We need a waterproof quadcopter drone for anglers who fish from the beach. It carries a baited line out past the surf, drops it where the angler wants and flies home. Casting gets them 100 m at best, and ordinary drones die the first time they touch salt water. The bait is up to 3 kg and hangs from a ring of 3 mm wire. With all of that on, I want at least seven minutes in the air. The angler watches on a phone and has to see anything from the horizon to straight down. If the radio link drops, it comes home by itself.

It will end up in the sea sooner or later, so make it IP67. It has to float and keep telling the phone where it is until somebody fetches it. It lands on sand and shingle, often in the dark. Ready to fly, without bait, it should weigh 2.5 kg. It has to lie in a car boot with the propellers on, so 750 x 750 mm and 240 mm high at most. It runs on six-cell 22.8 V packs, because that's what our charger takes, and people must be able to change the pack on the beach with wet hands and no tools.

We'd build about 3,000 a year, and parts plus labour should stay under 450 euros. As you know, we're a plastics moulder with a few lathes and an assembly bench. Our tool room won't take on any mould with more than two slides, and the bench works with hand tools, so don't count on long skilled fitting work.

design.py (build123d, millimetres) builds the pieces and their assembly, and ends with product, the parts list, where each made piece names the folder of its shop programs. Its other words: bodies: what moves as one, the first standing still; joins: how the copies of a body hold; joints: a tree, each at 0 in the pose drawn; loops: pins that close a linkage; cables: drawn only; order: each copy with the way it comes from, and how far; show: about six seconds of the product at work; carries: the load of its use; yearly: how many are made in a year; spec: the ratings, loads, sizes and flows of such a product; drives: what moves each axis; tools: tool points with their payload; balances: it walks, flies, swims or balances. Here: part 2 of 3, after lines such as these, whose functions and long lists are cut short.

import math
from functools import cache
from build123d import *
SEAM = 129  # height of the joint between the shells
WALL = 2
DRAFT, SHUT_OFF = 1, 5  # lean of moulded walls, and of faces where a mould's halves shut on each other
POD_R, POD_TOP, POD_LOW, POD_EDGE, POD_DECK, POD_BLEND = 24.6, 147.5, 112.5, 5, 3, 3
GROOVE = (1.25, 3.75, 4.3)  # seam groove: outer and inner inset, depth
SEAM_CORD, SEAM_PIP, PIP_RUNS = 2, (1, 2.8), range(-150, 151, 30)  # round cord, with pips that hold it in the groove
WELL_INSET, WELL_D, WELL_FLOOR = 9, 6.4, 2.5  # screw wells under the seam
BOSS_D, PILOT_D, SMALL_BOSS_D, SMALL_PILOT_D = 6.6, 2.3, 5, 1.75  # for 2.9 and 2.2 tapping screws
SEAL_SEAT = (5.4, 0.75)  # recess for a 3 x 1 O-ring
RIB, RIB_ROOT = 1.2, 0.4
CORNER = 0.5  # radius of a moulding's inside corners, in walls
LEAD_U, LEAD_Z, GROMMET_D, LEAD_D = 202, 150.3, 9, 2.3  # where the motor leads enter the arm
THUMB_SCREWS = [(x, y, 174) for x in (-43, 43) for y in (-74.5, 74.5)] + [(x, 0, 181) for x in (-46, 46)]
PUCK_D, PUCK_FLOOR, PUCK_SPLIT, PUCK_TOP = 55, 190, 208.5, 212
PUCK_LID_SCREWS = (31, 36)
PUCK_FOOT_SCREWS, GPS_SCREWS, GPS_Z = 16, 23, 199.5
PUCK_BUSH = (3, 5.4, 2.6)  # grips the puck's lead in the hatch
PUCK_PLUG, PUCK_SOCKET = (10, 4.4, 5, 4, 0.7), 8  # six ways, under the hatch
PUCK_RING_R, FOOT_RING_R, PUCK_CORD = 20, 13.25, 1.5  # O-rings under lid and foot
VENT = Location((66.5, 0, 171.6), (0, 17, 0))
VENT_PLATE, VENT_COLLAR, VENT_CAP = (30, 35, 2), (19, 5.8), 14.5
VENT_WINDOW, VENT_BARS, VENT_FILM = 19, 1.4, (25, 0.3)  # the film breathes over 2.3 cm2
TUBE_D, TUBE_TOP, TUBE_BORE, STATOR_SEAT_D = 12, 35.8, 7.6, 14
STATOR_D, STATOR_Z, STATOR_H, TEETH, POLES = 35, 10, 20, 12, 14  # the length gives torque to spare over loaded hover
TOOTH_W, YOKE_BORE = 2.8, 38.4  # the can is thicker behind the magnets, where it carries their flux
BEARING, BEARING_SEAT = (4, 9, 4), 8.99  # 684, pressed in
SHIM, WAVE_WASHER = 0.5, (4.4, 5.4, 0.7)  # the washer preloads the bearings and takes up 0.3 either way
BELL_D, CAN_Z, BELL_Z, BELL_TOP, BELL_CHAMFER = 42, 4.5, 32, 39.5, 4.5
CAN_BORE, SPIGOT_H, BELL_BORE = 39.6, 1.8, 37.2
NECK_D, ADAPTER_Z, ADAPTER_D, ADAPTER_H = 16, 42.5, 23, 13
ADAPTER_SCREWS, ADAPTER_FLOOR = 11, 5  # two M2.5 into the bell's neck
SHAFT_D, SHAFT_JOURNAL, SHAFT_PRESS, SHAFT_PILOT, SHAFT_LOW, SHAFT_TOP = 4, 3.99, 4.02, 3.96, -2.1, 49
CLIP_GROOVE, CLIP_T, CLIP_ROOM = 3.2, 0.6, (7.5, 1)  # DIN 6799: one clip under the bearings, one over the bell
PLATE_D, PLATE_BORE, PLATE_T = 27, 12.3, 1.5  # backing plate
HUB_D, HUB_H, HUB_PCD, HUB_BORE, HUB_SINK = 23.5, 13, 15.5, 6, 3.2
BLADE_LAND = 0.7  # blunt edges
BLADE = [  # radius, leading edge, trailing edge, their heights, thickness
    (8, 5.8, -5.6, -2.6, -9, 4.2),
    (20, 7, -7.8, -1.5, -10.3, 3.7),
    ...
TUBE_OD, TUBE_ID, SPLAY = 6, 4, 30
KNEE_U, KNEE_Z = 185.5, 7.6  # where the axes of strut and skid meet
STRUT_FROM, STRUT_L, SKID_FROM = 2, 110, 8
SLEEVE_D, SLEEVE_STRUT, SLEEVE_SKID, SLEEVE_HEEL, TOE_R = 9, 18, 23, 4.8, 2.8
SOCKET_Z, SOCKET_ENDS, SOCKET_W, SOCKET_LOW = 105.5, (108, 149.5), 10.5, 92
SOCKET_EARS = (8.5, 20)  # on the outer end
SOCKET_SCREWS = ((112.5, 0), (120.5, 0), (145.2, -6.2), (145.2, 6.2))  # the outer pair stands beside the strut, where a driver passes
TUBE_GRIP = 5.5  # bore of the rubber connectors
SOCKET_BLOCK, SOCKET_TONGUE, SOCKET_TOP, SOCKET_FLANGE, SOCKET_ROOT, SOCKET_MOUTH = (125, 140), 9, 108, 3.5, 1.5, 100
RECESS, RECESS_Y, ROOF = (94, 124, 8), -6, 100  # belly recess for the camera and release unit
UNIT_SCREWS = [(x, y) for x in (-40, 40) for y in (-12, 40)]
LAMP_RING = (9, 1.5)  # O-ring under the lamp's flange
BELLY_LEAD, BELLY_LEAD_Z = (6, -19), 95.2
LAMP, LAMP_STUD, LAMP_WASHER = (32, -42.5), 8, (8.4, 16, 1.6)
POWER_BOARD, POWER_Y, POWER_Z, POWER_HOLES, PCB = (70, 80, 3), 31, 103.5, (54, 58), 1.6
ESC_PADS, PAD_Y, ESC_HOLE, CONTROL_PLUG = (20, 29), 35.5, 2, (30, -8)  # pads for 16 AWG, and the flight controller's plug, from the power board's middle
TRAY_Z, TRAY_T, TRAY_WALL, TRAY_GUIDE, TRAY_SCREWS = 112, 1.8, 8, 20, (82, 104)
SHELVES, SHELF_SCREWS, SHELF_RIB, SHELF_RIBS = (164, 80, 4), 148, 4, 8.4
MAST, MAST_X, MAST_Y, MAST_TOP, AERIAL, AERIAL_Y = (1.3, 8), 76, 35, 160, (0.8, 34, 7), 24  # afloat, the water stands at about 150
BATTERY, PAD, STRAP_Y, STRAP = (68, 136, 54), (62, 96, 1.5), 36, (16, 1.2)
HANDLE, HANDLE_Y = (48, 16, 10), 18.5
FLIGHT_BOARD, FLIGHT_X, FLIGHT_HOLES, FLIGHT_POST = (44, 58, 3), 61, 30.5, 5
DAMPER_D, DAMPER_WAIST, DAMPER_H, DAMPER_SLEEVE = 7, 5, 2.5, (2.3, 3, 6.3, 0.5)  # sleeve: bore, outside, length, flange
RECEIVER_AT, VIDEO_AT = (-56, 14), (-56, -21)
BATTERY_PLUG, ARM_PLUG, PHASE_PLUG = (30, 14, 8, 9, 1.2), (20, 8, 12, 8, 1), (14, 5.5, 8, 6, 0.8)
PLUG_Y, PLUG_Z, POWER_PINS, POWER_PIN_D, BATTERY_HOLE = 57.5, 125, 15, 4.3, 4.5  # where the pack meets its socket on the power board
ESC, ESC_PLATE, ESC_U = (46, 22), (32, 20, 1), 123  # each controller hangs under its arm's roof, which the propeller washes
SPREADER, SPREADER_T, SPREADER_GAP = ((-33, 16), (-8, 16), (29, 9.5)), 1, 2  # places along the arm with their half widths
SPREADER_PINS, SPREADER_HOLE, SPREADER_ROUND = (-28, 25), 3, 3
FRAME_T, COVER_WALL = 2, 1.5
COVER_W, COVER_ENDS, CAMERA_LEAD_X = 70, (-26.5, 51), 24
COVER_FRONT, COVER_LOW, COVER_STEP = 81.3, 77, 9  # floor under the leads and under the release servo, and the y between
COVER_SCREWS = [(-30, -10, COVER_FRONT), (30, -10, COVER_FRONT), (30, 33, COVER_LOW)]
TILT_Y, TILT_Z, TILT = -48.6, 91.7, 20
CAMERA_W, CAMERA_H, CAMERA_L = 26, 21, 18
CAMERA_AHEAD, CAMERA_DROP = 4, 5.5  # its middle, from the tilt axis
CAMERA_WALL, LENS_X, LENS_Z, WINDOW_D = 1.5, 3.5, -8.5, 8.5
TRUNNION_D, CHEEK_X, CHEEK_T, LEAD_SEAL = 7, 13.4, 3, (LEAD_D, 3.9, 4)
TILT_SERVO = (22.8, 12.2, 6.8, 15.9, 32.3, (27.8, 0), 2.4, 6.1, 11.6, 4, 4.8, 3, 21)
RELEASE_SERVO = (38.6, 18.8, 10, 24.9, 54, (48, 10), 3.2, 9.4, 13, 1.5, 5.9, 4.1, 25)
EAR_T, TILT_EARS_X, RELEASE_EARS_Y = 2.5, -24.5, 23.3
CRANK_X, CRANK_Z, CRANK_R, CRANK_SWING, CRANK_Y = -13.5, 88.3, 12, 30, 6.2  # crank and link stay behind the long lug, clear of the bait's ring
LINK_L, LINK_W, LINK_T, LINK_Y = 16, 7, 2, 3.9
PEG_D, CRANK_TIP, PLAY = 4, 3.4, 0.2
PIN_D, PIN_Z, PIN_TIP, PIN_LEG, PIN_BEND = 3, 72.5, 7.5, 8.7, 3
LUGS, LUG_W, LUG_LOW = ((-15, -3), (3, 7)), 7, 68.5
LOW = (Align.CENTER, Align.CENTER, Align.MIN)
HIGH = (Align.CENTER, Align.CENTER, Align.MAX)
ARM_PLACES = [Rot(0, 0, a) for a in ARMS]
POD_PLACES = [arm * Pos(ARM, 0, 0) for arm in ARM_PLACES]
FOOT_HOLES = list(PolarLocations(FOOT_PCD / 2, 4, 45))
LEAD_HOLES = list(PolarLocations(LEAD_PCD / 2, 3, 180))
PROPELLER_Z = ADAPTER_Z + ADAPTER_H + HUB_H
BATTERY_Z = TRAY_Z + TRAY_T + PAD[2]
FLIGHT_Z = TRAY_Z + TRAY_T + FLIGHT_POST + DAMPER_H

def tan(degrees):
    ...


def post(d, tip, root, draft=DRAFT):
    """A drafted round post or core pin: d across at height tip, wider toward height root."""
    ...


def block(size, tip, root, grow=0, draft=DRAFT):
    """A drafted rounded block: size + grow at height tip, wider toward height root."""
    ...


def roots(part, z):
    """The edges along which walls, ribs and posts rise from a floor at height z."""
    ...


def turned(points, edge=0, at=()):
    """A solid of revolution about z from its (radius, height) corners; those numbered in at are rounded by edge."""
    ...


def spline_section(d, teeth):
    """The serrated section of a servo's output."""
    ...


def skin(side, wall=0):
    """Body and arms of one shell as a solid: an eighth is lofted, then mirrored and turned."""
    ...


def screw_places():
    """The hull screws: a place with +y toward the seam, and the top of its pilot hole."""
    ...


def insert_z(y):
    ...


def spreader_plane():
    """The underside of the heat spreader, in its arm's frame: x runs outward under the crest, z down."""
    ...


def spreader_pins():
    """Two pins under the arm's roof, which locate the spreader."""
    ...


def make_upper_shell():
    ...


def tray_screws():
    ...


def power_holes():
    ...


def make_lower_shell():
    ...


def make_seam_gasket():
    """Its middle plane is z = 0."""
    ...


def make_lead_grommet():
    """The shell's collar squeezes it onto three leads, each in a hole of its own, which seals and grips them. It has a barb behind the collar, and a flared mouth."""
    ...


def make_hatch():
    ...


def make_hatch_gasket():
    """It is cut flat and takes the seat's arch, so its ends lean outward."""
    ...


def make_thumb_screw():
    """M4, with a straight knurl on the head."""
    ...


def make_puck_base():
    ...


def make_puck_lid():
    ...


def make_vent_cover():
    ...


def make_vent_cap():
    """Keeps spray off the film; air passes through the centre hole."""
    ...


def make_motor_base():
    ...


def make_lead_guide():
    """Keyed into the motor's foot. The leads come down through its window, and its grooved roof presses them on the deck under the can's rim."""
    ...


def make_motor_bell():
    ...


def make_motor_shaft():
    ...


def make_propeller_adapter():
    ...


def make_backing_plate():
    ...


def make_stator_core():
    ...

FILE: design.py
def make_stator_winding():
    with BuildPart() as coil:
        for r, wide, over in ((9.4, 4.6, 1.6), (15.6, 7.4, 2.4)):
            with BuildSketch(Plane.YZ.offset(r)):
                with Locations((0, STATOR_H / 2)):
                    RectangleRounded(wide, STATOR_H + 2 * over, over)
        loft()
        Box(40, TOOTH_W, STATOR_H, align=LOW, mode=Mode.SUBTRACT)
    with BuildPart() as winding:
        with PolarLocations(0, TEETH):
            add(coil.part)
        add(make_ring(19.6, 22, 1).moved(Pos(0, 0, -1.3)))  # the links from coil to coil
    return winding.part


def make_magnet_ring():
    with BuildPart() as ring:
        add(make_ring(CAN_BORE, BELL_D, BELL_Z - CAN_Z))
        add(make_ring(YOKE_BORE, BELL_D, STATOR_H).moved(Pos(0, 0, STATOR_Z - CAN_Z)))
        with BuildSketch(Plane.XY.offset(STATOR_Z - CAN_Z)):
            Circle(YOKE_BORE / 2 + 0.1)
            Circle(STATOR_D / 2 + 0.35, mode=Mode.SUBTRACT)
            with PolarLocations(YOKE_BORE / 2, POLES):
                Rectangle(6, 2, mode=Mode.SUBTRACT)
        extrude(amount=STATOR_H)
    return ring.part


def camber_line(row):
    """Points on a blade section's middle line from the leading edge back, each with the thickness there."""
    r, lead, trail, lead_z, trail_z, thick = row
    return [
        (Vector(r, lead + (trail - lead) * s, lead_z + (trail_z - lead_z) * s + 0.14 * (lead - trail) * s * (1 - s)), BLADE_LAND + (thick - BLADE_LAND) * 2.6 * math.sqrt(s) * (1 - s))
        for s in ((k / 8) ** 1.6 for k in range(9))
    ]


def blade_section(row):
    back, face = ([p + Vector(0, 0, side * t / 2) for p, t in camber_line(row)] for side in (1, -1))
    curves = [Edge.make_spline(points, parameters=list(range(len(points)))) for points in (back, face)]
    return Wire([curves[0], Edge.make_line(back[-1], face[-1]), curves[1], Edge.make_line(face[0], back[0])])


def blade():
    return Solid.make_loft([blade_section(row) for row in BLADE])


def hub():
    r = HUB_D / 2
    return turned([(0, 0), (r - 0.12, 0), (r, -HUB_H / 2), (r - 0.12, -HUB_H), (0, -HUB_H)], 0.4, [1])


def hub_holes(mouth):
    """The bore, the screw holes and the pockets between them, as they are cored from the top (0) or from the underside."""
    screw = post(3.2, -HUB_SINK, mouth, DRAFT / 2) if mouth else post(5.7, -HUB_SINK, mouth)
    holes = [post(HUB_BORE, -HUB_SINK, mouth, DRAFT / 2), *(screw.moved(at) for at in PolarLocations(HUB_PCD / 2, 4).local_locations)]
    pockets = [post(4.4, -HUB_SINK - 0.6, -HUB_H, DRAFT / 2).moved(at) for at in PolarLocations(HUB_PCD / 2, 4, 45).local_locations]
    return holes + pockets if mouth else holes


@cache
def make_propeller_ccw():
    with BuildPart() as propeller:
        add(hub())
        with PolarLocations(0, 3):
            add(blade())
        add(hub_holes(0) + hub_holes(-HUB_H), mode=Mode.SUBTRACT)
    return propeller.part


def make_propeller_cw():
    with BuildPart() as propeller:
        add(make_propeller_ccw())
        mirror(about=Plane.XZ, mode=Mode.REPLACE)
    return propeller.part


# ================================================================ landing gear
STRUT_WAY = Vector(-math.sin(math.radians(SPLAY)), 0, math.cos(math.radians(SPLAY)))  # up the strut, in its arm's frame
KNEE = Vector(KNEE_U, 0, KNEE_Z)
KNEE_XY = KNEE_U / math.sqrt(2)
KNEE_ANGLE = math.degrees(math.acos(math.sin(math.radians(SPLAY)) / math.sqrt(2)))  # between strut and skid
SKID_L = 2 * (KNEE_XY - SKID_FROM)


def strut_plane(along):
    return Plane(KNEE + STRUT_WAY * along, x_dir=(0, 1, 0), z_dir=STRUT_WAY)


def socket_bore(length):
    return Solid.make_cylinder(TUBE_OD / 2 + 0.05, length, strut_plane(STRUT_FROM + STRUT_L - length))


def strut_socket_moulding():
    """In its arm's frame, drafted across the arm, before the screw holes are drilled."""
    (inner, outer), seat, mouth = SOCKET_BLOCK, SOCKET_Z - SOCKET_FLANGE, strut_plane(SOCKET_MOUTH).origin
    (start, end), tongue, root = SOCKET_ENDS, inner + SOCKET_TONGUE, SOCKET_ROOT
    lip = [(outer, mouth.Z + (outer - mouth.X) * tan(SPLAY)), (mouth.X - (mouth.Z - SOCKET_LOW) / tan(SPLAY), SOCKET_LOW)]
    with BuildPart() as socket:
        with BuildSketch(Plane.XZ):
            Polygon((start, seat), (inner - root, seat), (inner + 0.4, seat - root), (inner + 3, SOCKET_LOW), *lip[::-1], (outer, seat - root), (outer + root, seat), (end, seat), (end, SOCKET_Z), (tongue, SOCKET_Z), (tongue, SOCKET_TOP), (inner, SOCKET_TOP), (inner, SOCKET_Z), (start, SOCKET_Z), align=None)
        extrude(amount=SOCKET_W / 2, both=True, taper=DRAFT * 0.6)
        fillet([e for e in socket.edges() if abs(e.center().Y) > SOCKET_W / 2 - 0.1 and e.center().X < start + 0.2], 2)
        fillet([e for e in socket.edges() if abs(e.center().Y) > SOCKET_W / 2 - 0.1 and e.center().Z < seat - root - 0.5], 1)
        with BuildSketch(Plane.XZ):
            with Locations((end, SOCKET_Z)):
                Rectangle(SOCKET_EARS[0], SOCKET_FLANGE, align=Align.MAX)
        extrude(amount=SOCKET_EARS[1] / 2, both=True, taper=DRAFT * 0.6)
        fillet([e for e in socket.edges() if abs(e.center().Y) > SOCKET_EARS[1] / 2 - 0.1 and abs(e.center().X - end + SOCKET_EARS[0] / 2) > 1], 2)
        add(socket_bore(20), mode=Mode.SUBTRACT)
    return socket.part


def make_strut_socket():
    """Its z is the strut's axis."""
    with BuildPart() as socket:
        with Locations(strut_plane(0).location.inverse()):
            add(strut_socket_moulding())
            with Locations(*[(*at, SOCKET_Z) for at in SOCKET_SCREWS]):
                Hole(1.6, SOCKET_FLANGE)
    return socket.part


def connector_bores(past):
    """The bores for skid and strut, running past their mouths. The rubber strips off the pins that form them."""
    r = TUBE_GRIP / 2
    return [
        turned([(0, start - point), (r, start), (r, end + past), (0, end + past)]).moved(Rot(0, 0, angle) * Rot(0, 90, 0))
        for angle, point, start, end in ((0, 0, SKID_FROM, SLEEVE_SKID), (KNEE_ANGLE, 0.6 * r, STRUT_FROM, SLEEVE_STRUT))
    ]


def make_skid_connector():
    """Origin at the knee, the skid along x."""
    r, toe = SLEEVE_D / 2, (KNEE_Z - TOE_R) / STRUT_WAY.Z
    with BuildPart() as connector:
        with Locations(Rot(0, 0, KNEE_ANGLE) * Rot(0, 90, 0)):
            add(turned([(0, -SLEEVE_HEEL), (r, -SLEEVE_HEEL), (r, SLEEVE_STRUT), (0, SLEEVE_STRUT)], 0.7, [1, 2]))
            with Locations((0, 0, -toe)):
                Sphere(TOE_R)
        with Locations(Rot(0, 90, 0)):
            add(turned([(0, 0), (r - 0.3, 0), (r - 0.3, SLEEVE_SKID), (0, SLEEVE_SKID)], 0.7, [2]))
        with BuildSketch():  # gusset
            Polygon((0, 0), (14, 0), tuple(Vector(13, 0).rotate(Axis.Z, KNEE_ANGLE))[:2], align=None)
        extrude(amount=1.5, both=True)
        add(connector_bores(1), mode=Mode.SUBTRACT)
    return connector.part


# ================================================================ inside the hull
def make_battery_tray():
    """Its high ends guide the pack onto the socket. The shelves carry the boards, and four masts hold the aerials above the water."""
    bay, top, rib_top, mast_top = (BATTERY[0] + 1, BATTERY[1] + 1, 4), TRAY_T + TRAY_GUIDE, TRAY_T + SHELF_RIB, MAST_TOP - TRAY_Z
    with BuildPart() as shelves:
        add(block(SHELVES, rib_top, 0))
        add(block(SHELVES, TRAY_T, rib_top, -RIB - 0.1), mode=Mode.SUBTRACT)
        with GridLocations(0, SHELF_RIBS, 1, 2):
            add(block((SHELVES[0] - 1, RIB - 0.1, 0.2), rib_top, 0.5))
        with GridLocations(2 * MAST_X, 2 * MAST_Y, 2, 2):
            add(block((*MAST, 0.2), mast_top, 0.5, draft=DRAFT / 2))
        with GridLocations(2 * MAST_X + 5.4, 2 * MAST_Y, 2, 2):
            add(block((5.4, RIB - 0.2, 0.2), mast_top - AERIAL[2], 0.5, draft=DRAFT / 2))
    with BuildPart() as tray:
        add([block(bay, top, 0, 1.4, DRAFT / 2), shelves.part])
        with BuildSketch():
            with GridLocations(TRAY_SCREWS[0] - 4, TRAY_SCREWS[1], 2, 2):
                SlotOverall(14, 10)
        extrude(amount=TRAY_T)
        add([block(bay, TRAY_T, top, 0, DRAFT / 2), block((bay[0] + 8, TRAY_SCREWS[1] + 4, 1), TRAY_T + TRAY_WALL, top)], mode=Mode.SUBTRACT)
        split(bisect_by=Plane.YZ, keep=Keep.BOTTOM)
        fillet([edge for edge in roots(tray.part, TRAY_T) if edge.center().X < -1], CORNER * TRAY_T)
        mirror(about=Plane.YZ)
        with Locations((FLIGHT_X, 0, 0)), GridLocations(FLIGHT_HOLES, FLIGHT_HOLES, 2, 2):
            add(post(DAMPER_D - 1, TRAY_T + FLIGHT_POST, 0.5))
            fillet(tray.edges(Select.NEW), RIB_ROOT)
            add(post(SMALL_PILOT_D - 0.05, 0, TRAY_T + FLIGHT_POST, DRAFT / 2), mode=Mode.SUBTRACT)
        with BuildSketch():
            with Locations(*tray_screws()):
                Circle(1.6)
            with Locations((0, PLUG_Y)):
                Rectangle(BATTERY_PLUG[0] + 0.4, BATTERY_PLUG[1] + 0.4)
            with GridLocations(114, 59, 2, 2):
                RectangleRounded(28, 13, 4)
            with GridLocations(30, 0, 2, 1):
                RectangleRounded(24, 46, 4)
            with Locations((0, -56)):
                RectangleRounded(52, 16, 4)
        extrude(amount=TRAY_T, mode=Mode.SUBTRACT)
        with GridLocations(BATTERY[0] + 2.4, 2 * STRAP_Y, 2, 2):  # gaps for the straps
            add(block((4, STRAP[0] + 1, 0.3), 0, top + 1), mode=Mode.SUBTRACT)
    return tray.part


def make_battery_pad():
    with BuildPart() as pad:
        with BuildSketch():
            RectangleRounded(*PAD[:2], 4)
        extrude(amount=PAD[2])
    return pad.part


def make_board(size, holes, d):
    with BuildPart() as board:
        with BuildSketch():
            RectangleRounded(*size)
            with GridLocations(*holes, 2, 2):
                Circle(d / 2, mode=Mode.SUBTRACT)
        extrude(amount=PCB)
    return board.part


def make_power_board():
    with BuildPart() as board:
        add(make_board(POWER_BOARD, POWER_HOLES, 2.7))
        with Locations((0, PLUG_Y - POWER_Y, PCB)), GridLocations(POWER_PINS, 0, 2, 1):
            Hole(BATTERY_HOLE / 2)
        for x in ESC_PADS:
            with Locations((0, 0, PCB)), GridLocations(2 * x, 2 * PAD_Y, 2, 2):
                Hole(ESC_HOLE / 2)
    return board.part


def make_flight_controller():
    return make_board(FLIGHT_BOARD, (FLIGHT_HOLES, FLIGHT_HOLES), DAMPER_WAIST)


def make_damper():
    """A waisted grommet: the board floats between its two flanges."""
    bore, r, waist, top = DAMPER_SLEEVE[1] / 2, DAMPER_D / 2, DAMPER_WAIST / 2, DAMPER_H + PCB
    with BuildPart() as damper:
        add(turned([(bore, 0), (r - 0.5, 0), (r, DAMPER_H), (waist, DAMPER_H), (waist, top), (r, top), (r - 0.5, top + DAMPER_H), (bore, top + DAMPER_H)]))
    return damper.part


def make_damper_sleeve():
    """The screw tightens it on the post, and its flange presses the damper by 0.3."""
    bore, d, length, flange = DAMPER_SLEEVE
    with BuildPart() as sleeve:
        add([make_ring(bore, d, length), make_ring(bore, DAMPER_D - 1, flange).moved(Pos(0, 0, length))])
    return sleeve.part


def keyed(size, start, end, inset=0):
    """A length of a plug's section along x; two cut corners are its key."""
    with BuildPart() as length:
        with BuildSketch(Plane.YZ.offset(start)) as face:
            Rectangle(size[0] - 2 * inset, size[1] - 2 * inset)
            chamfer(face.vertices().group_by(Axis.X)[-1], size[1] / 4 - 0.6 * inset)
        extrude(amount=end - start)
    return length.solid()


def make_plug(size):
    """Its mating face is x = 0, and its nose points to -x."""
    with BuildPart() as plug:
        add([keyed(size, 0, size[2]), keyed(size, -size[3], 0, size[4])])
        chamfer(plug.edges().group_by(Axis.X)[0], 0.3)
    return plug.part


def make_socket(size, length):
    with BuildPart() as socket:
        add(keyed(size, -length, 0))
        add(keyed(size, -size[3] - 0.3, 0, size[4] + 0.03), mode=Mode.SUBTRACT)
    return socket.part


def make_power_socket():
    """It stands on the power board, with two pins soldered through."""
    length = PLUG_Z - POWER_Z - PCB
    with BuildPart() as socket:
        add(make_socket(BATTERY_PLUG, length))
        with BuildSketch(Plane.YZ.offset(-length)):
            with GridLocations(POWER_PINS, 0, 2, 1):
                Circle(POWER_PIN_D / 2)
        extrude(amount=-PCB - 0.8)
    return socket.part


def upright_plug(z):
    return Plane((0, PLUG_Y, z), x_dir=(0, 0, 1), z_dir=(0, 1, 0)).location


def make_battery():
    """A cased pack, with its plug sunk in the underside at one end, and a webbing handle."""
    span, wide, rise = HANDLE
    with BuildPart() as pack:
        Box(*BATTERY, align=LOW)
        fillet(pack.edges(), 5)
        with Locations(upright_plug(PLUG_Z - BATTERY_Z)):
            add([keyed(BATTERY_PLUG, 0, BATTERY_PLUG[2]), keyed(BATTERY_PLUG, -PLUG_Z, 0, -0.4)], mode=Mode.SUBTRACT)
        with BuildSketch(Plane((0, HANDLE_Y, BATTERY[2] - 0.5), x_dir=(1, 0, 0), z_dir=(0, -1, 0))):
            Ellipse(span / 2, rise)
            Ellipse(span / 2 - STRAP[1], rise - STRAP[1], mode=Mode.SUBTRACT)
            split(bisect_by=Plane.XZ, keep=Keep.BOTTOM)
        extrude(amount=wide / 2, both=True)
    return pack.part


def make_battery_strap():
    """250 of its 330 go round pack and tray; the rest is folded back through the buckle, and laps over the top."""
    high, t = BATTERY_Z + BATTERY[2] - TRAY_Z, STRAP[1]
    with BuildPart() as strap:
        with BuildSketch(Plane.XZ) as loop:
            for grow, mode in ((t, Mode.ADD), (0, Mode.SUBTRACT)):
                with BuildSketch(mode=mode) as shape:
                    with Locations((0, high / 2)):
                        Rectangle(BATTERY[0] + 2 * grow, high + 2 * grow)
                    fillet(shape.vertices().group_by(Axis.Y)[-1], 5 + grow)
                    fillet(shape.vertices().group_by(Axis.Y)[0], 0.5 + grow)
        extrude(loop.sketch, amount=STRAP[0] / 2, both=True)
        with Locations((0, 0, high + t)):
            Box(BATTERY[0] - 10, STRAP[0], t, align=LOW)
        with Locations((BATTERY[0] / 2 - 9, 0, high + 0.2)):
            Box(8, STRAP[0] + 2, 3 * t, align=LOW)
    return strap.part


def make_module(size, parts, holes=(), corner=1.5):
    """A bought board (length, width, thickness) with its larger parts (x, y, length, width, height) and holes."""
    with BuildPart() as module:
        with BuildSketch():
            RectangleRounded(*size[:2], corner)
            for at in holes:
                with Locations(at):
                    Circle(1.2, mode=Mode.SUBTRACT)
        extrude(amount=size[2])
        for x, y, *box in parts:
            with Locations((x, y, size[2])):
                Box(*box, align=LOW)
    return module.part

def esc_plug(size, way):
    """Where a plug meets the controller: supply and signal at the inner end (way -1), the phases at the outer (1)."""
    return Location((way * ESC[0] / 2, 0, ESC_PLATE[2] + 1.2 + PCB + size[1] / 2), 180 * (way < 0))


def make_speed_controller():
    """Origin on the plate that covers its transistors."""
    board = ESC_PLATE[2] + 1.2
    with BuildPart() as esc:
        Box(*ESC_PLATE, align=LOW)
        with Locations((0, 0, ESC_PLATE[2])), GridLocations(16, 6.5, 2, 3):
            Box(6, 5, 1.2, align=LOW)
        add(make_module((*ESC, PCB), [(8, 0, 5, 5, 1)]).moved(Pos(0, 0, board)))
        with Locations((-2, 0, board + PCB + 3.8)):  # capacitor
            Cylinder(4, 16, rotation=(90, 0, 0))
        for size, way in ((ARM_PLUG, -1), (PHASE_PLUG, 1)):
            add(make_socket(size, size[3] + 4).moved(esc_plug(size, way)))
    return esc.part


def spreader_outline():
    return [(x, -y) for x, y in SPREADER] + list(SPREADER[::-1])


def make_heat_spreader():
    with BuildPart() as plate:
        with BuildSketch() as plan:
            Polygon(*spreader_outline(), align=None)
            fillet(plan.vertices(), SPREADER_ROUND)
            with Locations(*((x, 0) for x in SPREADER_PINS)):
                Circle(SPREADER_HOLE / 2, mode=Mode.SUBTRACT)
        extrude(amount=SPREADER_T)
    return plate.part


def make_spreader_bed():
    """The adhesive that fills the gap between the spreader and the arm's roof, in the arm's frame."""
    with BuildPart() as bed:
        with Locations(spreader_plane().offset(-SPREADER_T).location):
            add(Solid.extrude(make_heat_spreader().faces().sort_by(Axis.Z)[0], (0, 0, -SPREADER_GAP - 1)))
        add([skin(1, WALL).rotate(Axis.Z, -45)], mode=Mode.INTERSECT)
        add(spreader_pins(), mode=Mode.SUBTRACT)
    return bed.part


def make_lamp():
    r = sum(LAMP_RING) / 2
    groove = [(r + 1, 0), (r + 1, -1.15), (r - 1, -1.15), (r - 1, 0)]
    with BuildPart() as lamp:
        add(turned([(0, -6), (4, -5.6), (5.5, -4.4), (7, -4.4), (7, 0), *groove, (4, 0), (4, LAMP_STUD), (0, LAMP_STUD)]))
    return lamp.part


# ================================================================ camera and release unit
TILT_SERVO_AT = Plane((TILT_EARS_X, TILT_Y, TILT_Z), x_dir=(0, -1, 0), z_dir=(1, 0, 0)).location
RELEASE_SERVO_AT = Plane((CRANK_X, RELEASE_EARS_Y, CRANK_Z), x_dir=(-1, 0, 0), z_dir=(0, -1, 0)).location
CAMERA_AT = Location((0, TILT_Y, TILT_Z), (TILT, 0, 0))
CRANK_WAY = Vector(0, 0, -1).rotate(Axis.Y, -CRANK_SWING)
PEG = Vector(CRANK_X, 0, CRANK_Z) + CRANK_WAY * CRANK_R
PIN_TAIL = Vector(PEG.X - math.sqrt(LINK_L**2 - (PEG.Z - PIN_Z) ** 2), 0, PIN_Z)
FRAME_Z = ROOF - FRAME_T
CAMERA_SPLIT, CAMERA_FRONT = CAMERA_W / 2 - CAMERA_WALL, -CAMERA_AHEAD - CAMERA_L / 2


def ear_holes(servo):
    length, (along, across), axis = servo[0], servo[5], servo[7]
    return [Pos(axis - length / 2 + x, y, 0) for x in (-along / 2, along / 2) for y in sorted({-across / 2, across / 2})]


def make_servo_case(servo):
    length, wide, up, down, ears, _, hole, axis, collar, collar_h, spline, _, _ = servo
    with BuildPart() as case:
        with BuildSketch(Plane.XY.offset(-down)):
            with Locations((axis - length / 2, 0)):
                RectangleRounded(length, wide, 1)
        extrude(amount=up + down)
        with BuildSketch():
            with Locations((axis - length / 2, 0)):
                RectangleRounded(ears, wide, 1)
            with Locations(*ear_holes(servo)):
                Circle(hole / 2, mode=Mode.SUBTRACT)
        extrude(amount=EAR_T)
        with BuildSketch(Plane.XY.offset(up)):
            Circle(collar / 2)
            with Locations((-0.57 * collar, 0)):
                Circle(collar / 4)
        extrude(amount=collar_h)
        with Locations((0, 0, up + collar_h)):
            Hole(spline / 2 + 0.05, 4)
    return case.part


def make_servo_output(servo):
    root, (spline, high, teeth) = servo[2] + servo[9], servo[10:]
    with BuildPart() as output:
        with Locations((0, 0, root - 4)):
            Cylinder(spline / 2, 4.3, align=LOW)
        with BuildSketch(Plane.XY.offset(root + 0.3)):
            Polygon(*spline_section(spline - 0.02, teeth), align=None)
        extrude(amount=high - 0.3)
        with Locations((0, 0, root + high)):
            Hole(1.5 if spline > 5 else 1, 6)
    return output.part


def hanger(x0, x1, y0, y1, low):
    """A drafted post that hangs from the payload frame's plate."""
    return block((x1 - x0, y1 - y0, 0.6), low, FRAME_Z + 0.5, draft=DRAFT / 2).moved(Pos((x0 + x1) / 2, (y0 + y1) / 2, 0))


@cache
def payload_frame_moulding():
    """The frame as it leaves the mould, before its cross holes are drilled."""
    half, front, rear, bay = RECESS[0] / 2 - 2, RECESS_Y - RECESS[1] / 2 + 2, RECESS_Y + RECESS[1] / 2 - 4, TILT_Y + 20
    tilt_face, release_face = TILT_EARS_X + EAR_T, RELEASE_EARS_Y - EAR_T
    posts = [hanger(tilt_face + 0.09, tilt_face + 5.2, y - 2.2, y + 2.2, TILT_Z - 3.5) for y in ((TILT_SERVO_AT * at).position.Y for at in ear_holes(TILT_SERVO))]
    posts += [hanger(x - 2.9, x + 2.9, release_face - 7.6, release_face - 0.16, CRANK_Z - 9) for x in ((RELEASE_SERVO_AT * at).position.X for at in ear_holes(RELEASE_SERVO)[::2])]
    with BuildPart() as frame:
        with BuildSketch(Plane.XY.offset(FRAME_Z)) as plate:
            Polygon((-half, front), (-CAMERA_W / 2 - 1, front), (-CAMERA_W / 2 - 1, bay), (CHEEK_X - 0.2, bay), (CHEEK_X - 0.2, TILT_Y - 9), (CHEEK_X + 8, TILT_Y - 9), (CHEEK_X + 8, bay), (half, bay), (half, rear), (-half, rear), align=None)
            fillet([v for v in plate.vertices() if abs(v.X) > half - 1], 6)
            with Locations((0, 33)):
                RectangleRounded(36, 22, 4, mode=Mode.SUBTRACT)
            for d, places in ((3.4, UNIT_SCREWS), (SMALL_BOSS_D + 0.5, power_holes()[:2]), (GROMMET_D + 4, [BELLY_LEAD])):
                with Locations(*places):
                    Circle(d / 2, mode=Mode.SUBTRACT)
        extrude(amount=FRAME_T)
        add([*posts, hanger(CHEEK_X, CHEEK_X + CHEEK_T, TILT_Y - 6.5, TILT_Y + 6.5, TILT_Z - 6)])
        add(hanger(LUGS[0][0] - 6, LUGS[0][0] + 1, LUG_W / 2 - 1.6, LUG_W / 2 - 0.05, PIN_Z + 3))  # keeps the link on the crank's peg
        add([hanger(*lug, -LUG_W / 2, LUG_W / 2, LUG_LOW) for lug in LUGS] + [hanger(LUGS[0][1] - 1, LUGS[1][0] + 1, -1.2, 1.2, PIN_Z + 7)])
        add([post(SMALL_BOSS_D - 0.5, z + COVER_WALL, FRAME_Z + 0.5, DRAFT / 2).moved(Pos(x, y, 0)) for x, y, z in COVER_SCREWS])
        add([post(SMALL_PILOT_D - 0.1, z + 12, z, DRAFT / 2).moved(Pos(x, y, 0)) for x, y, z in COVER_SCREWS], mode=Mode.SUBTRACT)
        with Locations((LUGS[0][0] + 5, 0, 0)):  # the long lug is cored out from both ends
            add([block((6, LUG_W - 3.5, 0.5), PIN_Z + 12, mouth, draft=DRAFT / 2) for mouth in (LUG_LOW, ROOF)], mode=Mode.SUBTRACT)
    return frame.part


def frame_cross_holes():
    """Mouth, way, diameter and depth of each hole that is drilled in the frame."""
    holes = [((LUGS[1][1] + 0.2, 0, PIN_Z), (-1, 0, 0), PIN_D + PLAY, LUGS[1][1] - LUGS[0][0] + 1.5), ((CHEEK_X + CHEEK_T + 0.2, TILT_Y, TILT_Z), (-1, 0, 0), TRUNNION_D, CHEEK_T + 2.8)]
    for at, servo, d, depth in ((TILT_SERVO_AT, TILT_SERVO, SMALL_PILOT_D, 6.2), (RELEASE_SERVO_AT, RELEASE_SERVO, PILOT_D, 8.8)):
        holes += [(tuple((at * hole * Pos(0, 0, EAR_T)).position), tuple(Plane(at).z_dir), d, depth) for hole in ear_holes(servo)]
    return holes


def make_payload_frame():
    with BuildPart() as frame:
        add(payload_frame_moulding())
        add([Solid.make_cylinder(d / 2, depth, Plane(mouth, z_dir=way)) for mouth, way, d, depth in frame_cross_holes()], mode=Mode.SUBTRACT)
    return frame.part


def cover_form(wall):
    """The payload cover's outside, or the room in it: a deep tray under the release servo, whose floor steps up toward the front."""
    high, low, inner, outer = COVER_FRONT + wall, COVER_LOW + wall, CORNER * COVER_WALL, (1 + CORNER) * COVER_WALL
    step = [(COVER_STEP + wall + (FRAME_Z - z) * tan(DRAFT), z) for z in (high, low)]
    front, rear = COVER_ENDS[0] - 1, COVER_ENDS[1] + 1
    with BuildPart() as form:
        with Locations((0, sum(COVER_ENDS) / 2, 0)):
            add(block((COVER_W, COVER_ENDS[1] - COVER_ENDS[0], 3.2), low - 1, FRAME_Z + wall, -wall - (FRAME_Z - low + 1) * tan(DRAFT)))
        with BuildSketch(Plane.YZ) as under:
            Polygon((front, high), (front, low - 2), (rear, low - 2), (rear, low), *step[::-1], align=None)
            for corner, radius in zip(step, (inner + wall, outer - wall)):
                fillet(under.vertices().sort_by_distance((*corner, 0))[0], radius)
        extrude(amount=COVER_W, both=True, mode=Mode.SUBTRACT)
        floor = form.edges().filter_by(lambda e: e.bounding_box().max.Z < high + 0.01)
        fillet(floor.filter_by(lambda e: abs(e.center().X) > COVER_W / 4), outer - wall)
    return form.part


def cover_gaps():
    """Gaps in the cover's rim, for the leads of camera and tilt servo."""
    return [block((5, 7, 0.3), TILT_Z - 2, ROOF, draft=SHUT_OFF).moved(Pos(*at, 0)) for at in ((CAMERA_LEAD_X, COVER_ENDS[0]), (-COVER_W / 2, BELLY_LEAD[1]))]


def make_payload_cover():
    with BuildPart() as cover:
        add(cover_form(0))
        add(cover_form(COVER_WALL), mode=Mode.SUBTRACT)
        with BuildSketch(Plane.XY.offset(COVER_FRONT)):
            with Locations((-8, 2.25)):  # window for lugs, crank and link
                RectangleRounded(36, 13.7, 1.5)
        extrude(amount=COVER_WALL, both=True, mode=Mode.SUBTRACT)
        with Locations(*COVER_SCREWS, (0, 45, COVER_LOW)):  # the last one drains it
            Cylinder(1.2, COVER_WALL, align=LOW, mode=Mode.SUBTRACT)
        add(cover_gaps(), mode=Mode.SUBTRACT)
    return cover.part


def make_release_crank():
    """Origin on the servo's axis at the outer face, the arm along x"""
    spline, high, teeth = RELEASE_SERVO[10:]
    with BuildPart() as crank:
        with BuildSketch():
            Circle(4.6)
            with Locations((CRANK_R, 0)):
                Circle(CRANK_TIP)
            make_hull()
        extrude(amount=-2.5)
        add([post(9, -1 - high, -1), post(PEG_D, CRANK_Y - LINK_Y - 0.2, -1, 0).moved(Pos(CRANK_R, 0, 0))])
        with BuildSketch(Plane.XY.offset(-1.5)):  # 25-tooth servo spline
            Polygon(*spline_section(spline, teeth), align=None)
        extrude(amount=-high, mode=Mode.SUBTRACT)
        Hole(1.6, 2)
    return crank.part


def make_release_link():
    with BuildPart() as link:
        with BuildSketch():
            with Locations((LINK_L / 2, 0)):
                SlotCenterToCenter(LINK_L, LINK_W)
            for x, d in ((0, PEG_D), (LINK_L, PIN_D)):
                with Locations((x, 0)):
                    Circle((d + PLAY) / 2, mode=Mode.SUBTRACT)
        extrude(amount=LINK_T)
    return link.part


def make_release_pin():
    with BuildPart() as pin:
        with BuildLine() as path:
            FilletPolyline((PIN_TIP - PIN_TAIL.X, 0), (0, 0), (0, PIN_LEG), radius=PIN_BEND)
        with BuildSketch(Plane.XZ.offset(-PIN_LEG)):
            Circle(PIN_D / 2)
        sweep(path=path.line)
        chamfer([e for face in pin.faces().filter_by(GeomType.PLANE) for e in face.edges()], 0.4)
    return pin.part


def camera_box(tip, root, grow):
    """The camera's section between two places along the tilt axis."""
    return block((CAMERA_H, CAMERA_L, 2), tip, root, grow, DRAFT / 2).moved(Location((0, -CAMERA_AHEAD, -CAMERA_DROP), (0, 90, 0)))


def camera_window_hole(past):
    """The glass's seat and the aperture behind it."""
    seat = [(0, -CAMERA_WALL - 0.6), (WINDOW_D / 2 - 0.8, -CAMERA_WALL - 0.6), (WINDOW_D / 2 - 0.8, -0.8), (WINDOW_D / 2 + 0.05, -0.8), (WINDOW_D / 2 + 0.05, past), (0, past)]
    return turned(seat).moved(Location((LENS_X, CAMERA_FRONT, LENS_Z), (90, 0, 0)))


def make_camera_housing():
    """Origin on the tilt axis; it looks along -y."""
    end, (spline, _, teeth) = -CAMERA_W / 2, TILT_SERVO[10:]
    with BuildPart() as housing:
        add(camera_box(end, CAMERA_SPLIT, -0.2))
        fillet(housing.edges().group_by(Axis.X)[0], 0.8)
        add(camera_box(end + CAMERA_WALL, CAMERA_SPLIT, -0.2 - CAMERA_WALL), mode=Mode.SUBTRACT)
        add(post(spline + 3, end + 3.7, end + 1).rotate(Axis.Y, 90))
        with BuildSketch(Plane((end, 0, 0), x_dir=(0, -1, 0), z_dir=(1, 0, 0))):  # 21-tooth servo spline
            Polygon(*spline_section(spline - 0.07, teeth), align=None)
        extrude(amount=2.3, mode=Mode.SUBTRACT)
        add(camera_window_hole(1), mode=Mode.SUBTRACT)
    return housing.part


def make_camera_lid():
    with BuildPart() as lid:
        add([camera_box(CAMERA_W / 2, CAMERA_SPLIT, 0), camera_box(CAMERA_SPLIT - 1, CAMERA_SPLIT + 0.5, -CAMERA_WALL - 0.1)])
        with BuildSketch(Plane.YZ.offset(CAMERA_SPLIT)):  # leaves a rim that locates it
            with Locations((-CAMERA_AHEAD, -CAMERA_DROP)):
                RectangleRounded(CAMERA_L - 2 * CAMERA_WALL - 2.2, CAMERA_H - 2 * CAMERA_WALL - 2.2, 0.3)
        extrude(amount=-1, mode=Mode.SUBTRACT)
        with Locations(Rot(0, 90, 0)):  # hollow trunnion for the lead and its seal
            add(post(TRUNNION_D - 0.35, CHEEK_X + CHEEK_T + 0.4, CAMERA_SPLIT + 1, DRAFT / 2))
            add(post(LEAD_SEAL[1] - 0.35, CHEEK_X + CHEEK_T + 1, CAMERA_SPLIT - 1), mode=Mode.SUBTRACT)
    return lid.part


def make_camera_module():
    front, rear = CAMERA_FRONT + 1.8, CAMERA_FRONT + CAMERA_L - CAMERA_WALL - 0.15
    with BuildPart() as module:
        with Locations(Location((LENS_X, rear, LENS_Z), (90, 0, 0))):
            Box(10, 10, 1.8, align=LOW)  # heat spreader
            with Locations((0, 0, 1.8)):
                Box(13, 11, 1.2, align=LOW)
                Box(9.5, 9.5, 5, align=LOW)
            Cylinder(3.8, rear - front, align=LOW)
    return module.part


# ================================================================ standard parts
def make_ring(bore, d, h):
    with BuildPart() as ring:
        Cylinder(d / 2, h, align=LOW)
        if bore:
            Cylinder(bore / 2, h, align=LOW, mode=Mode.SUBTRACT)
    return ring.part


def make_insert(d, length):
    with BuildPart() as insert:
        Cylinder(d / 2 + 0.5, length, align=HIGH)
        Hole(d / 2, length)
    return insert.part


def make_o_ring(bore, cord):
    with BuildPart() as ring:
        Torus((bore + cord) / 2, cord / 2)
    return ring.part


def make_socket_screw(d, length, button=False):
    """ISO 4762, or ISO 7380 with a button head."""
    r, (head, high, key) = d / 2, {(3, False): (2.75, 3, 2.5), (2.5, False): (2.25, 2.5, 2), (3, True): (2.85, 1.65, 2)}[d, button]
    crown = [(head, 0.3), (0.8 * head, 1), (1.2, high)] if button else [(head, 0.9 * high), (0.9 * head, high)]
    with BuildPart() as screw:
        add(turned([(0, -length), (r - 0.35, -length), (r, 0.35 - length), (r, 0), (head, 0), *crown, (0, high)]))
        with BuildSketch(Plane.XY.offset(high)):
            RegularPolygon(key / 2, 6, major_radius=False)
        extrude(amount=-0.55 * high, mode=Mode.SUBTRACT)
    return screw.part


def make_tapping_screw(d, length):
    r, head, high = d / 2, 0.95 * d, 0.83 * d
    with BuildPart() as screw:
        add(turned([(0, -length), (0.2 * r, -length), (r, 0.8 * d - length), (r, 0), (head, 0), (head, 0.58 * high), (0.65 * head, high), (0, high)]))
        with Locations((0, 0, high)), PolarLocations(0, 2, 0, 180):
            Box(d, 0.22 * d, 0.5 * high, align=HIGH, mode=Mode.SUBTRACT)
    return screw.part


def make_bearing_outer():
    r, w = BEARING[1] / 2, BEARING[2]
    with BuildPart() as ring:
        add(turned([(2.85, 0.3), (3.75, 0.3), (3.75, 0), (r, 0), (r, w), (3.75, w), (3.75, w - 0.3), (2.85, w - 0.3)]))
    return ring.part


def make_e_clip():
    with BuildPart() as clip:
        with BuildSketch():
            Circle(3.5)
            Circle(CLIP_GROOVE / 2, mode=Mode.SUBTRACT)
            Polygon((0.6, -1.35), (4, -2), (4, 2), (0.6, 1.35), align=None, mode=Mode.SUBTRACT)
        extrude(amount=CLIP_T)
    return clip.part


def make_lamp_nut():
    with BuildPart() as nut:
        with BuildSketch():
            RegularPolygon(6.5, 6, major_radius=False)
            Circle(4, mode=Mode.SUBTRACT)
        extrude(amount=4)
    return nut.part


# ================================================================ where the copies lie
FLIP = Rot(180, 0, 0)
MOTORS = [at * Pos(0, 0, POD_TOP) for at in POD_PLACES]
ROTORS = [Location(at.position, -90) for at in MOTORS]
HULL_SCREWS = [at * Pos(0, 0, SEAM) for at, _ in screw_places()]
BEARINGS = [at * Pos(0, 0, z) for at in MOTORS for z in (0, TUBE_TOP - BEARING[2])]
STRUTS = [arm * strut_plane(STRUT_FROM).location for arm in ARM_PLACES]
KNEES = [(arm * Pos(KNEE)).position for arm in ARM_PLACES]
CONNECTORS = [Plane(knee, x_dir=(0, -knee.Y, 0), z_dir=Vector(0, -knee.Y, 0).cross(Plane(strut).z_dir)).location for knee, strut in zip(KNEES, STRUTS)]
GROMMETS = [*(arm * Pos(LEAD_U, 0, LEAD_Z) for arm in ARM_PLACES), Pos(*BELLY_LEAD, BELLY_LEAD_Z) * FLIP]
ESCS = [arm * spreader_plane().location for arm in ARM_PLACES]
FLIGHT_POSTS = [Pos(FLIGHT_X, 0, 0) * at for at in GridLocations(FLIGHT_HOLES, FLIGHT_HOLES, 2, 2)]
SHELF_Z, DAMPER_Z = TRAY_Z + TRAY_T, FLIGHT_Z - DAMPER_H
AERIALS = [Pos(0, 0, MAST_TOP - AERIAL[2]) * at for at in GridLocations(2 * MAST_X - MAST[0] - AERIAL[0] - 0.12, 2 * AERIAL_Y, 2, 2)]
PUCK_PLUG_AT = Pos(PUCK_SOCKET / 2, 0, PUCK_FLOOR - PUCK_BUSH[2] - PUCK_PLUG[1] / 2)
CRANK_AT = Plane((CRANK_X, CRANK_Y, CRANK_Z), x_dir=CRANK_WAY, z_dir=(0, -1, 0)).location
LINK_AT = Plane(PEG + Vector(0, LINK_Y + LINK_T, 0), x_dir=PIN_TAIL - PEG, z_dir=(0, -1, 0)).location
GPS, VIDEO, RECEIVER = (30, 22, 1.2), (30, 30, 1.6), (26, 14, 1.6)

if __name__ == "__main__":
    screw_29, screw_22, screw_22_short = make_tapping_screw(2.9, 9.5), make_tapping_screw(2.2, 9.5), make_tapping_screw(2.2, 6.5)
    small_o_ring, grommet, thumb_screw = make_o_ring(3, 1), make_lead_grommet(), make_thumb_screw()
    base, core, winding, magnets, bell = make_motor_base(), make_stator_core(), make_stator_winding(), make_magnet_ring(), make_motor_bell()
    shaft, adapter, plate, clip, shim = make_motor_shaft(), make_propeller_adapter(), make_backing_plate(), make_e_clip(), make_ring(SHAFT_D + 0.1, 5.6, SHIM)
    inner_ring, outer_ring, wave_washer = make_ring(BEARING[0], 5.6, BEARING[2]), make_bearing_outer(), make_ring(*WAVE_WASHER)
    motor_screw, adapter_screw, hub_screw = make_socket_screw(3, 8, True), make_socket_screw(2.5, 10), make_socket_screw(3, 16)
    ccw, cw, socket, connector = make_propeller_ccw(), make_propeller_cw(), make_strut_socket(), make_skid_connector()
    strut, skid, esc, strap = make_ring(TUBE_ID, TUBE_OD, STRUT_L), make_ring(TUBE_ID, TUBE_OD, SKID_L), make_speed_controller(), make_battery_strap()
    insert_m4, insert_m3, damper, unit_screw = make_insert(4, 6), make_insert(3, 5), make_damper(), make_socket_screw(3, 6, True)
    screw_22_long, screw_22_ear, sleeve = make_tapping_screw(2.2, 13), make_tapping_screw(2.2, 7), make_damper_sleeve()
    spreader, bed, arm_plug, phase_plug = make_heat_spreader(), make_spreader_bed(), make_plug(ARM_PLUG), make_plug(PHASE_PLUG)
    aerial, guide = make_module(AERIAL, [], corner=0.2), make_lead_guide()
    gps = make_module(GPS, [(0, 0, 18, 18, 4)], [(x * GPS_SCREWS / 2, 0) for x in (-1, 1)], 4)
    video = make_module(VIDEO, [(0, 2, 24, 20, 2), (-6, -12, 9, 4, 3), (7, -12, 7, 4, 3)])
    receiver = make_module(RECEIVER, [(-3, 0, 12, 10, 2), (10, 0, 4, 9, 3)])
    assembly = Compound(children=[
        Pos(0, 0, 0) * make_lower_shell(),  # Lower shell-1
        Pos(0, 0, 0) * make_upper_shell(),  # Upper shell-1
        Pos(0, 0, SEAM + GROOVE[2] - SEAM_CORD / 2) * make_seam_gasket(),  # Seam gasket-1
        *[at * Pos(0, 0, -WELL_FLOOR) * FLIP * screw_29 for at in HULL_SCREWS],  # Hull screw
        *[at * Pos(0, 0, -SEAL_SEAT[1] / 2) * small_o_ring for at in HULL_SCREWS],  # Hull screw seal
        Pos(0, 0, 0) * make_hatch(),  # Hatch-1
        Pos(0, 0, 0) * make_hatch_gasket(),  # Hatch gasket-1
        *[Pos(*at) * thumb_screw for at in THUMB_SCREWS],  # Thumb screw
        *[Pos(x, y, insert_z(y)) * insert_m4 for x, y, _ in THUMB_SCREWS],  # Hatch insert
        Pos(0, 0, 0) * make_puck_base(),  # Puck base-1
        Pos(0, 0, PUCK_SPLIT) * make_puck_lid(),  # Puck lid-1
        Pos(0, 0, PUCK_SPLIT + 0.57) * make_o_ring(2 * PUCK_RING_R - PUCK_CORD, PUCK_CORD),  # Puck lid seal-1
        Pos(0, 0, PUCK_FLOOR - 0.57) * make_o_ring(2 * FOOT_RING_R - PUCK_CORD, PUCK_CORD),  # Puck foot seal-1
        *[at * Pos(0, 0, PUCK_TOP - 1.9) * screw_22_short for at in GridLocations(*PUCK_LID_SCREWS, 2, 2)],  # Puck lid screw
        *[at * Pos(0, 0, PUCK_FLOOR - 2.6) * FLIP * screw_22 for at in GridLocations(0, PUCK_FOOT_SCREWS, 1, 2)],  # Puck foot screw
        Pos(0, 0, PUCK_FLOOR - PUCK_BUSH[2]) * make_ring(*PUCK_BUSH),  # Puck lead bush-1
        PUCK_PLUG_AT * make_socket(PUCK_PLUG, PUCK_SOCKET),  # Puck socket-1
        PUCK_PLUG_AT * make_plug(PUCK_PLUG),  # Puck plug-1
        Pos(0, 0, GPS_Z) * gps,  # Satellite receiver-1
        *[at * Pos(0, 0, GPS_Z + GPS[2]) * screw_22_short for at in GridLocations(GPS_SCREWS, 0, 2, 1)],  # Satellite screw
        VENT * make_ring(0, *VENT_FILM),  # Vent film-1
        VENT * make_vent_cover(),  # Vent cover-1
        VENT * Pos(0, 0, VENT_COLLAR[1]) * make_vent_cap(),  # Vent cap-1
        *[at * base for at in MOTORS],  # Motor base
        *[at * Pos(0, 0, STATOR_Z) * core for at in MOTORS],  # Stator core
        *[at * Pos(0, 0, STATOR_Z) * winding for at in MOTORS],  # Stator winding
        *[at * guide for at in MOTORS],  # Lead guide
        *[at * outer_ring for at in BEARINGS],  # Bearing outer ring
        *[at * inner_ring for at in BEARINGS],  # Bearing inner ring
        *[at * Pos(0, 0, TUBE_TOP + SHIM) * wave_washer for at in ROTORS],  # Wave washer
        *[at * shaft for at in ROTORS],  # Motor shaft
        *[at * Pos(0, 0, z) * shim for at in ROTORS for z in (-SHIM, TUBE_TOP)],  # Shim
        *[at * Pos(0, 0, z) * clip for at in ROTORS for z in (-SHIM - CLIP_T, ADAPTER_Z)],  # Shaft clip
        *[at * bell for at in ROTORS],  # Motor bell
        *[at * Pos(0, 0, CAN_Z) * magnets for at in ROTORS],  # Magnet ring
        *[at * Pos(0, 0, ADAPTER_Z) * adapter for at in ROTORS],  # Propeller adapter
        *[at * hole * Pos(0, 0, ADAPTER_Z + ADAPTER_FLOOR) * adapter_screw for at in ROTORS for hole in PolarLocations(ADAPTER_SCREWS / 2, 2, 45)],  # Adapter screw
        *[at * Pos(0, 0, PROPELLER_Z) * ccw for at in ROTORS[::2]],  # Propeller CCW
        *[at * Pos(0, 0, PROPELLER_Z) * cw for at in ROTORS[1::2]],  # Propeller CW
        *[at * hole * Pos(0, 0, PROPELLER_Z - HUB_SINK) * hub_screw for at in ROTORS for hole in PolarLocations(HUB_PCD / 2, 4)],  # Hub screw
        *[at * Pos(0, 0, -POD_DECK - PLATE_T) * plate for at in MOTORS],  # Backing plate
        *[at * hole * Pos(0, 0, -POD_DECK - PLATE_T) * FLIP * motor_screw for at in MOTORS for hole in FOOT_HOLES],  # Motor screw
        *[at * hole * Pos(0, 0, -SEAL_SEAT[1] / 2) * small_o_ring for at in MOTORS for hole in FOOT_HOLES],  # Motor screw seal
        *[at * grommet for at in GROMMETS],  # Lead grommet
        *[arm * strut_plane(0).location * socket for arm in ARM_PLACES],  # Strut socket
        *[arm * Pos(*at, SOCKET_Z - SOCKET_FLANGE) * FLIP * screw_29 for arm in ARM_PLACES for at in SOCKET_SCREWS],  # Socket screw
        *[at * strut for at in STRUTS],  # Strut
        *[at * connector for at in CONNECTORS],  # Skid connector
        *[Location((x, SKID_L / 2, KNEE_Z), (90, 0, 0)) * skid for x in (-KNEE_XY, KNEE_XY)],  # Skid
        *[at * esc for at in ESCS],  # Speed controller
        *[at * Pos(0, 0, -SPREADER_T) * spreader for at in ESCS],  # Heat spreader
        *[arm * bed for arm in ARM_PLACES],  # Spreader bed
        *[at * esc_plug(ARM_PLUG, -1) * arm_plug for at in ESCS],  # Arm plug
        *[at * esc_plug(PHASE_PLUG, 1) * phase_plug for at in ESCS],  # Phase plug
        Pos(0, POWER_Y, POWER_Z) * make_power_board(),  # Power board-1
        *[Pos(*at, POWER_Z + PCB) * screw_22_short for at in power_holes()],  # Power board screw
        Pos(0, 0, TRAY_Z) * make_battery_tray(),  # Battery tray-1
        *[at * Pos(0, 0, SHELF_Z) * screw_29 for at in tray_screws()],  # Tray screw
        *[at * Pos(0, 0, DAMPER_Z) * damper for at in FLIGHT_POSTS],  # Damper
        *[at * Pos(0, 0, DAMPER_Z) * sleeve for at in FLIGHT_POSTS],  # Damper sleeve
        Pos(FLIGHT_X, 0, FLIGHT_Z) * make_flight_controller(),  # Flight controller-1
        *[at * Pos(0, 0, DAMPER_Z + sum(DAMPER_SLEEVE[2:])) * screw_22_long for at in FLIGHT_POSTS],  # Flight controller screw
        Pos(*VIDEO_AT, SHELF_Z) * video,  # Video board-1
        Pos(*RECEIVER_AT, SHELF_Z) * receiver,  # Radio receiver-1
        *[at * aerial for at in AERIALS],  # Aerial
        Pos(0, 0, SHELF_Z) * make_battery_pad(),  # Battery pad-1
        Pos(0, 0, BATTERY_Z) * make_battery(),  # Battery-1
        *[Pos(0, y, TRAY_Z) * strap for y in (-STRAP_Y, STRAP_Y)],  # Battery strap
        upright_plug(PLUG_Z) * make_plug(BATTERY_PLUG),  # Battery plug-1
        upright_plug(PLUG_Z) * make_power_socket(),  # Power socket-1
        Pos(*LAMP, ROOF) * make_lamp(),  # Night lamp-1
        Pos(*LAMP, ROOF - 0.57) * make_o_ring(*LAMP_RING),  # Lamp seal-1

        Pos(*LAMP, ROOF + WALL) * make_ring(*LAMP_WASHER),  # Lamp washer-1
        Pos(*LAMP, ROOF + WALL + LAMP_WASHER[2]) * make_lamp_nut(),  # Lamp nut-1
        *[Pos(*at, ROOF) * FLIP * insert_m3 for at in UNIT_SCREWS],  # Belly insert
        Pos(0, 0, 0) * make_payload_frame(),  # Payload frame-1
        *[Pos(*at, FRAME_Z) * FLIP * unit_screw for at in UNIT_SCREWS],  # Frame screw
        Pos(0, 0, 0) * make_payload_cover(),  # Payload cover-1
        *[Pos(*at) * FLIP * screw_22_short for at in COVER_SCREWS],  # Cover screw
        TILT_SERVO_AT * make_servo_case(TILT_SERVO),  # Tilt servo-1
        CAMERA_AT * Pos(TILT_EARS_X, 0, 0) * Location((0, 0, 0), TILT_SERVO_AT.orientation) * make_servo_output(TILT_SERVO),  # Tilt servo output-1
        *[TILT_SERVO_AT * hole * FLIP * screw_22_ear for hole in ear_holes(TILT_SERVO)],  # Tilt servo screw
        CAMERA_AT * make_camera_housing(),  # Camera housing-1
        CAMERA_AT * make_camera_lid(),  # Camera lid-1
        CAMERA_AT * Location((CHEEK_X + CHEEK_T + 0.4 - LEAD_SEAL[2], 0, 0), (0, 90, 0)) * make_ring(*LEAD_SEAL),  # Camera lead seal-1
        CAMERA_AT * make_camera_module(),  # Camera module-1
        CAMERA_AT * Location((LENS_X, CAMERA_FRONT + 0.8, LENS_Z), (90, 0, 0)) * make_ring(0, WINDOW_D, 0.8),  # Camera window-1
        RELEASE_SERVO_AT * make_servo_case(RELEASE_SERVO),  # Release servo-1
        CRANK_AT * Pos(0, 0, CRANK_Y - RELEASE_EARS_Y) * make_servo_output(RELEASE_SERVO),  # Release servo output-1
        *[RELEASE_SERVO_AT * hole * FLIP * screw_29 for hole in ear_holes(RELEASE_SERVO)],  # Release servo screw
        CRANK_AT * make_release_crank(),  # Release crank-1
        CRANK_AT * unit_screw,  # Crank screw-1
        LINK_AT * make_release_link(),  # Release link-1
        Pos(PIN_TAIL) * make_release_pin(),  # Release pin-1
    ])


# ================================================================ product
def copies(name, count, of=None):
    """Names of the first count copies."""
    first = 1 if of is None else count * (of - 1) + 1
    return [f"{name}-{k}" for k in range(first, first + count)]


def made(folder, material, finish, **more):
    return {"folder": folder, "material": material, "finish": finish, **more}


def bought(name, material, finish, grams, **more):
    return {"bought": name, "material": material, "finish": finish, "grams": grams, **more}


def standard(name, material="stainless steel 316"):
    return {"bought": name, "material": material, "finish": "stainless steel"}


def tapped(d, pitch, places, end, mouth):
    return [{"male": False, "d": d, "pitch": pitch, "from": [at.position.X, at.position.Y, mouth], "to": [at.position.X, at.position.Y, end]} for at in places]


def put(names, way, travel):
    return {"put": [names] if isinstance(names, str) else names, "from": list(way), "travel": travel}


def bent(corners, radius):
    """Points and directions along straight runs between these corners, with an arc of that radius at each."""
    corners = [Vector(p) for p in corners]
    legs = [(b - a).normalized() for a, b in zip(corners, corners[1:])]
    way = [(corners[0], legs[0])]
    for corner, before, after in zip(corners[1:], legs, legs[1:]):
        reach = radius * tan(before.get_angle(after) / 2)
        way += [(corner - before * reach, before), (corner + after * reach, after)]
    way.append((corners[-1], legs[-1]))
    return [way[0], *(now for last, now in zip(way, way[1:]) if (now[0] - last[0]).length > 0.3)]


def cable(d, colour, way, first="hull"):
    return {"d": d, "finish": colour + " rubber", "through": [["hull" if k else first, list(p), list(along)] for k, (p, along) in enumerate(way)]}


def lead(d, colour, corners, first="hull"):
    """A wire or a round sheathed cable, bent to three diameters."""
    return cable(d, colour, bent(corners, 3 * d), first)


def cores(d, colours, corners):
    """Two to four wires that lie against each other along one way."""
    way, r = bent(corners, 4 * d), d / 2 / math.sin(math.pi / len(colours))
    side, frames = Vector(1, 0, 0), []
    for point, along in way:
        side = (side - along * side.dot(along)).normalized() if abs(side.dot(along)) < 0.9 else frames[-1].y_dir.cross(along)
        frames.append(Plane(point, x_dir=side, z_dir=along))
    return [cable(d, colour, [(frame.from_local_coords(at.position), frame.z_dir) for frame in frames]) for colour, at in zip(colours, PolarLocations(r, len(colours)))]


UP, DOWN, FOUR = (0, 0, 1), (0, 0, -1), (1, 2, 3, 4)
ROTOR_NAMES = ("rotor front right", "rotor front left", "rotor rear left", "rotor rear right")
PROPELLERS = ("Propeller CCW-1", "Propeller CW-1", "Propeller CCW-2", "Propeller CW-2")
BLACK, ANODISED = "#232325 plastic", "#1e1e20 anodised"
STATOR = "wound stator 3520, 12 teeth, 420 rpm/V, resin coated, 25 V 35 A"
TILT_DRIVE = "waterproof micro servo 6 V, metal gears, 0.18 N m"
RELEASE_DRIVE = "waterproof standard servo 6 V, metal gears 280:1, 1.18 N m"
PACK = "lithium polymer battery 6S 22.8 V 8000 mAh 15C, cased, with protection, thermistor, handle and AS150U plug"


def on_arm(k, u, v, z):
    return tuple((ARM_PLACES[k - 1] * Pos(u, v, z)).position)


def from_plug(x, y, top):
    """Up out of the flight controller's plug at x, y."""
    return [(FLIGHT_X + x, y, FLIGHT_Z + PCB + 3.6), (FLIGHT_X + x, y, top)]


def through_belly(k, low, high):
    at = (GROMMETS[-1] * LEAD_HOLES[k]).position
    return [(at.X, at.Y, z) for z in (low, high)]
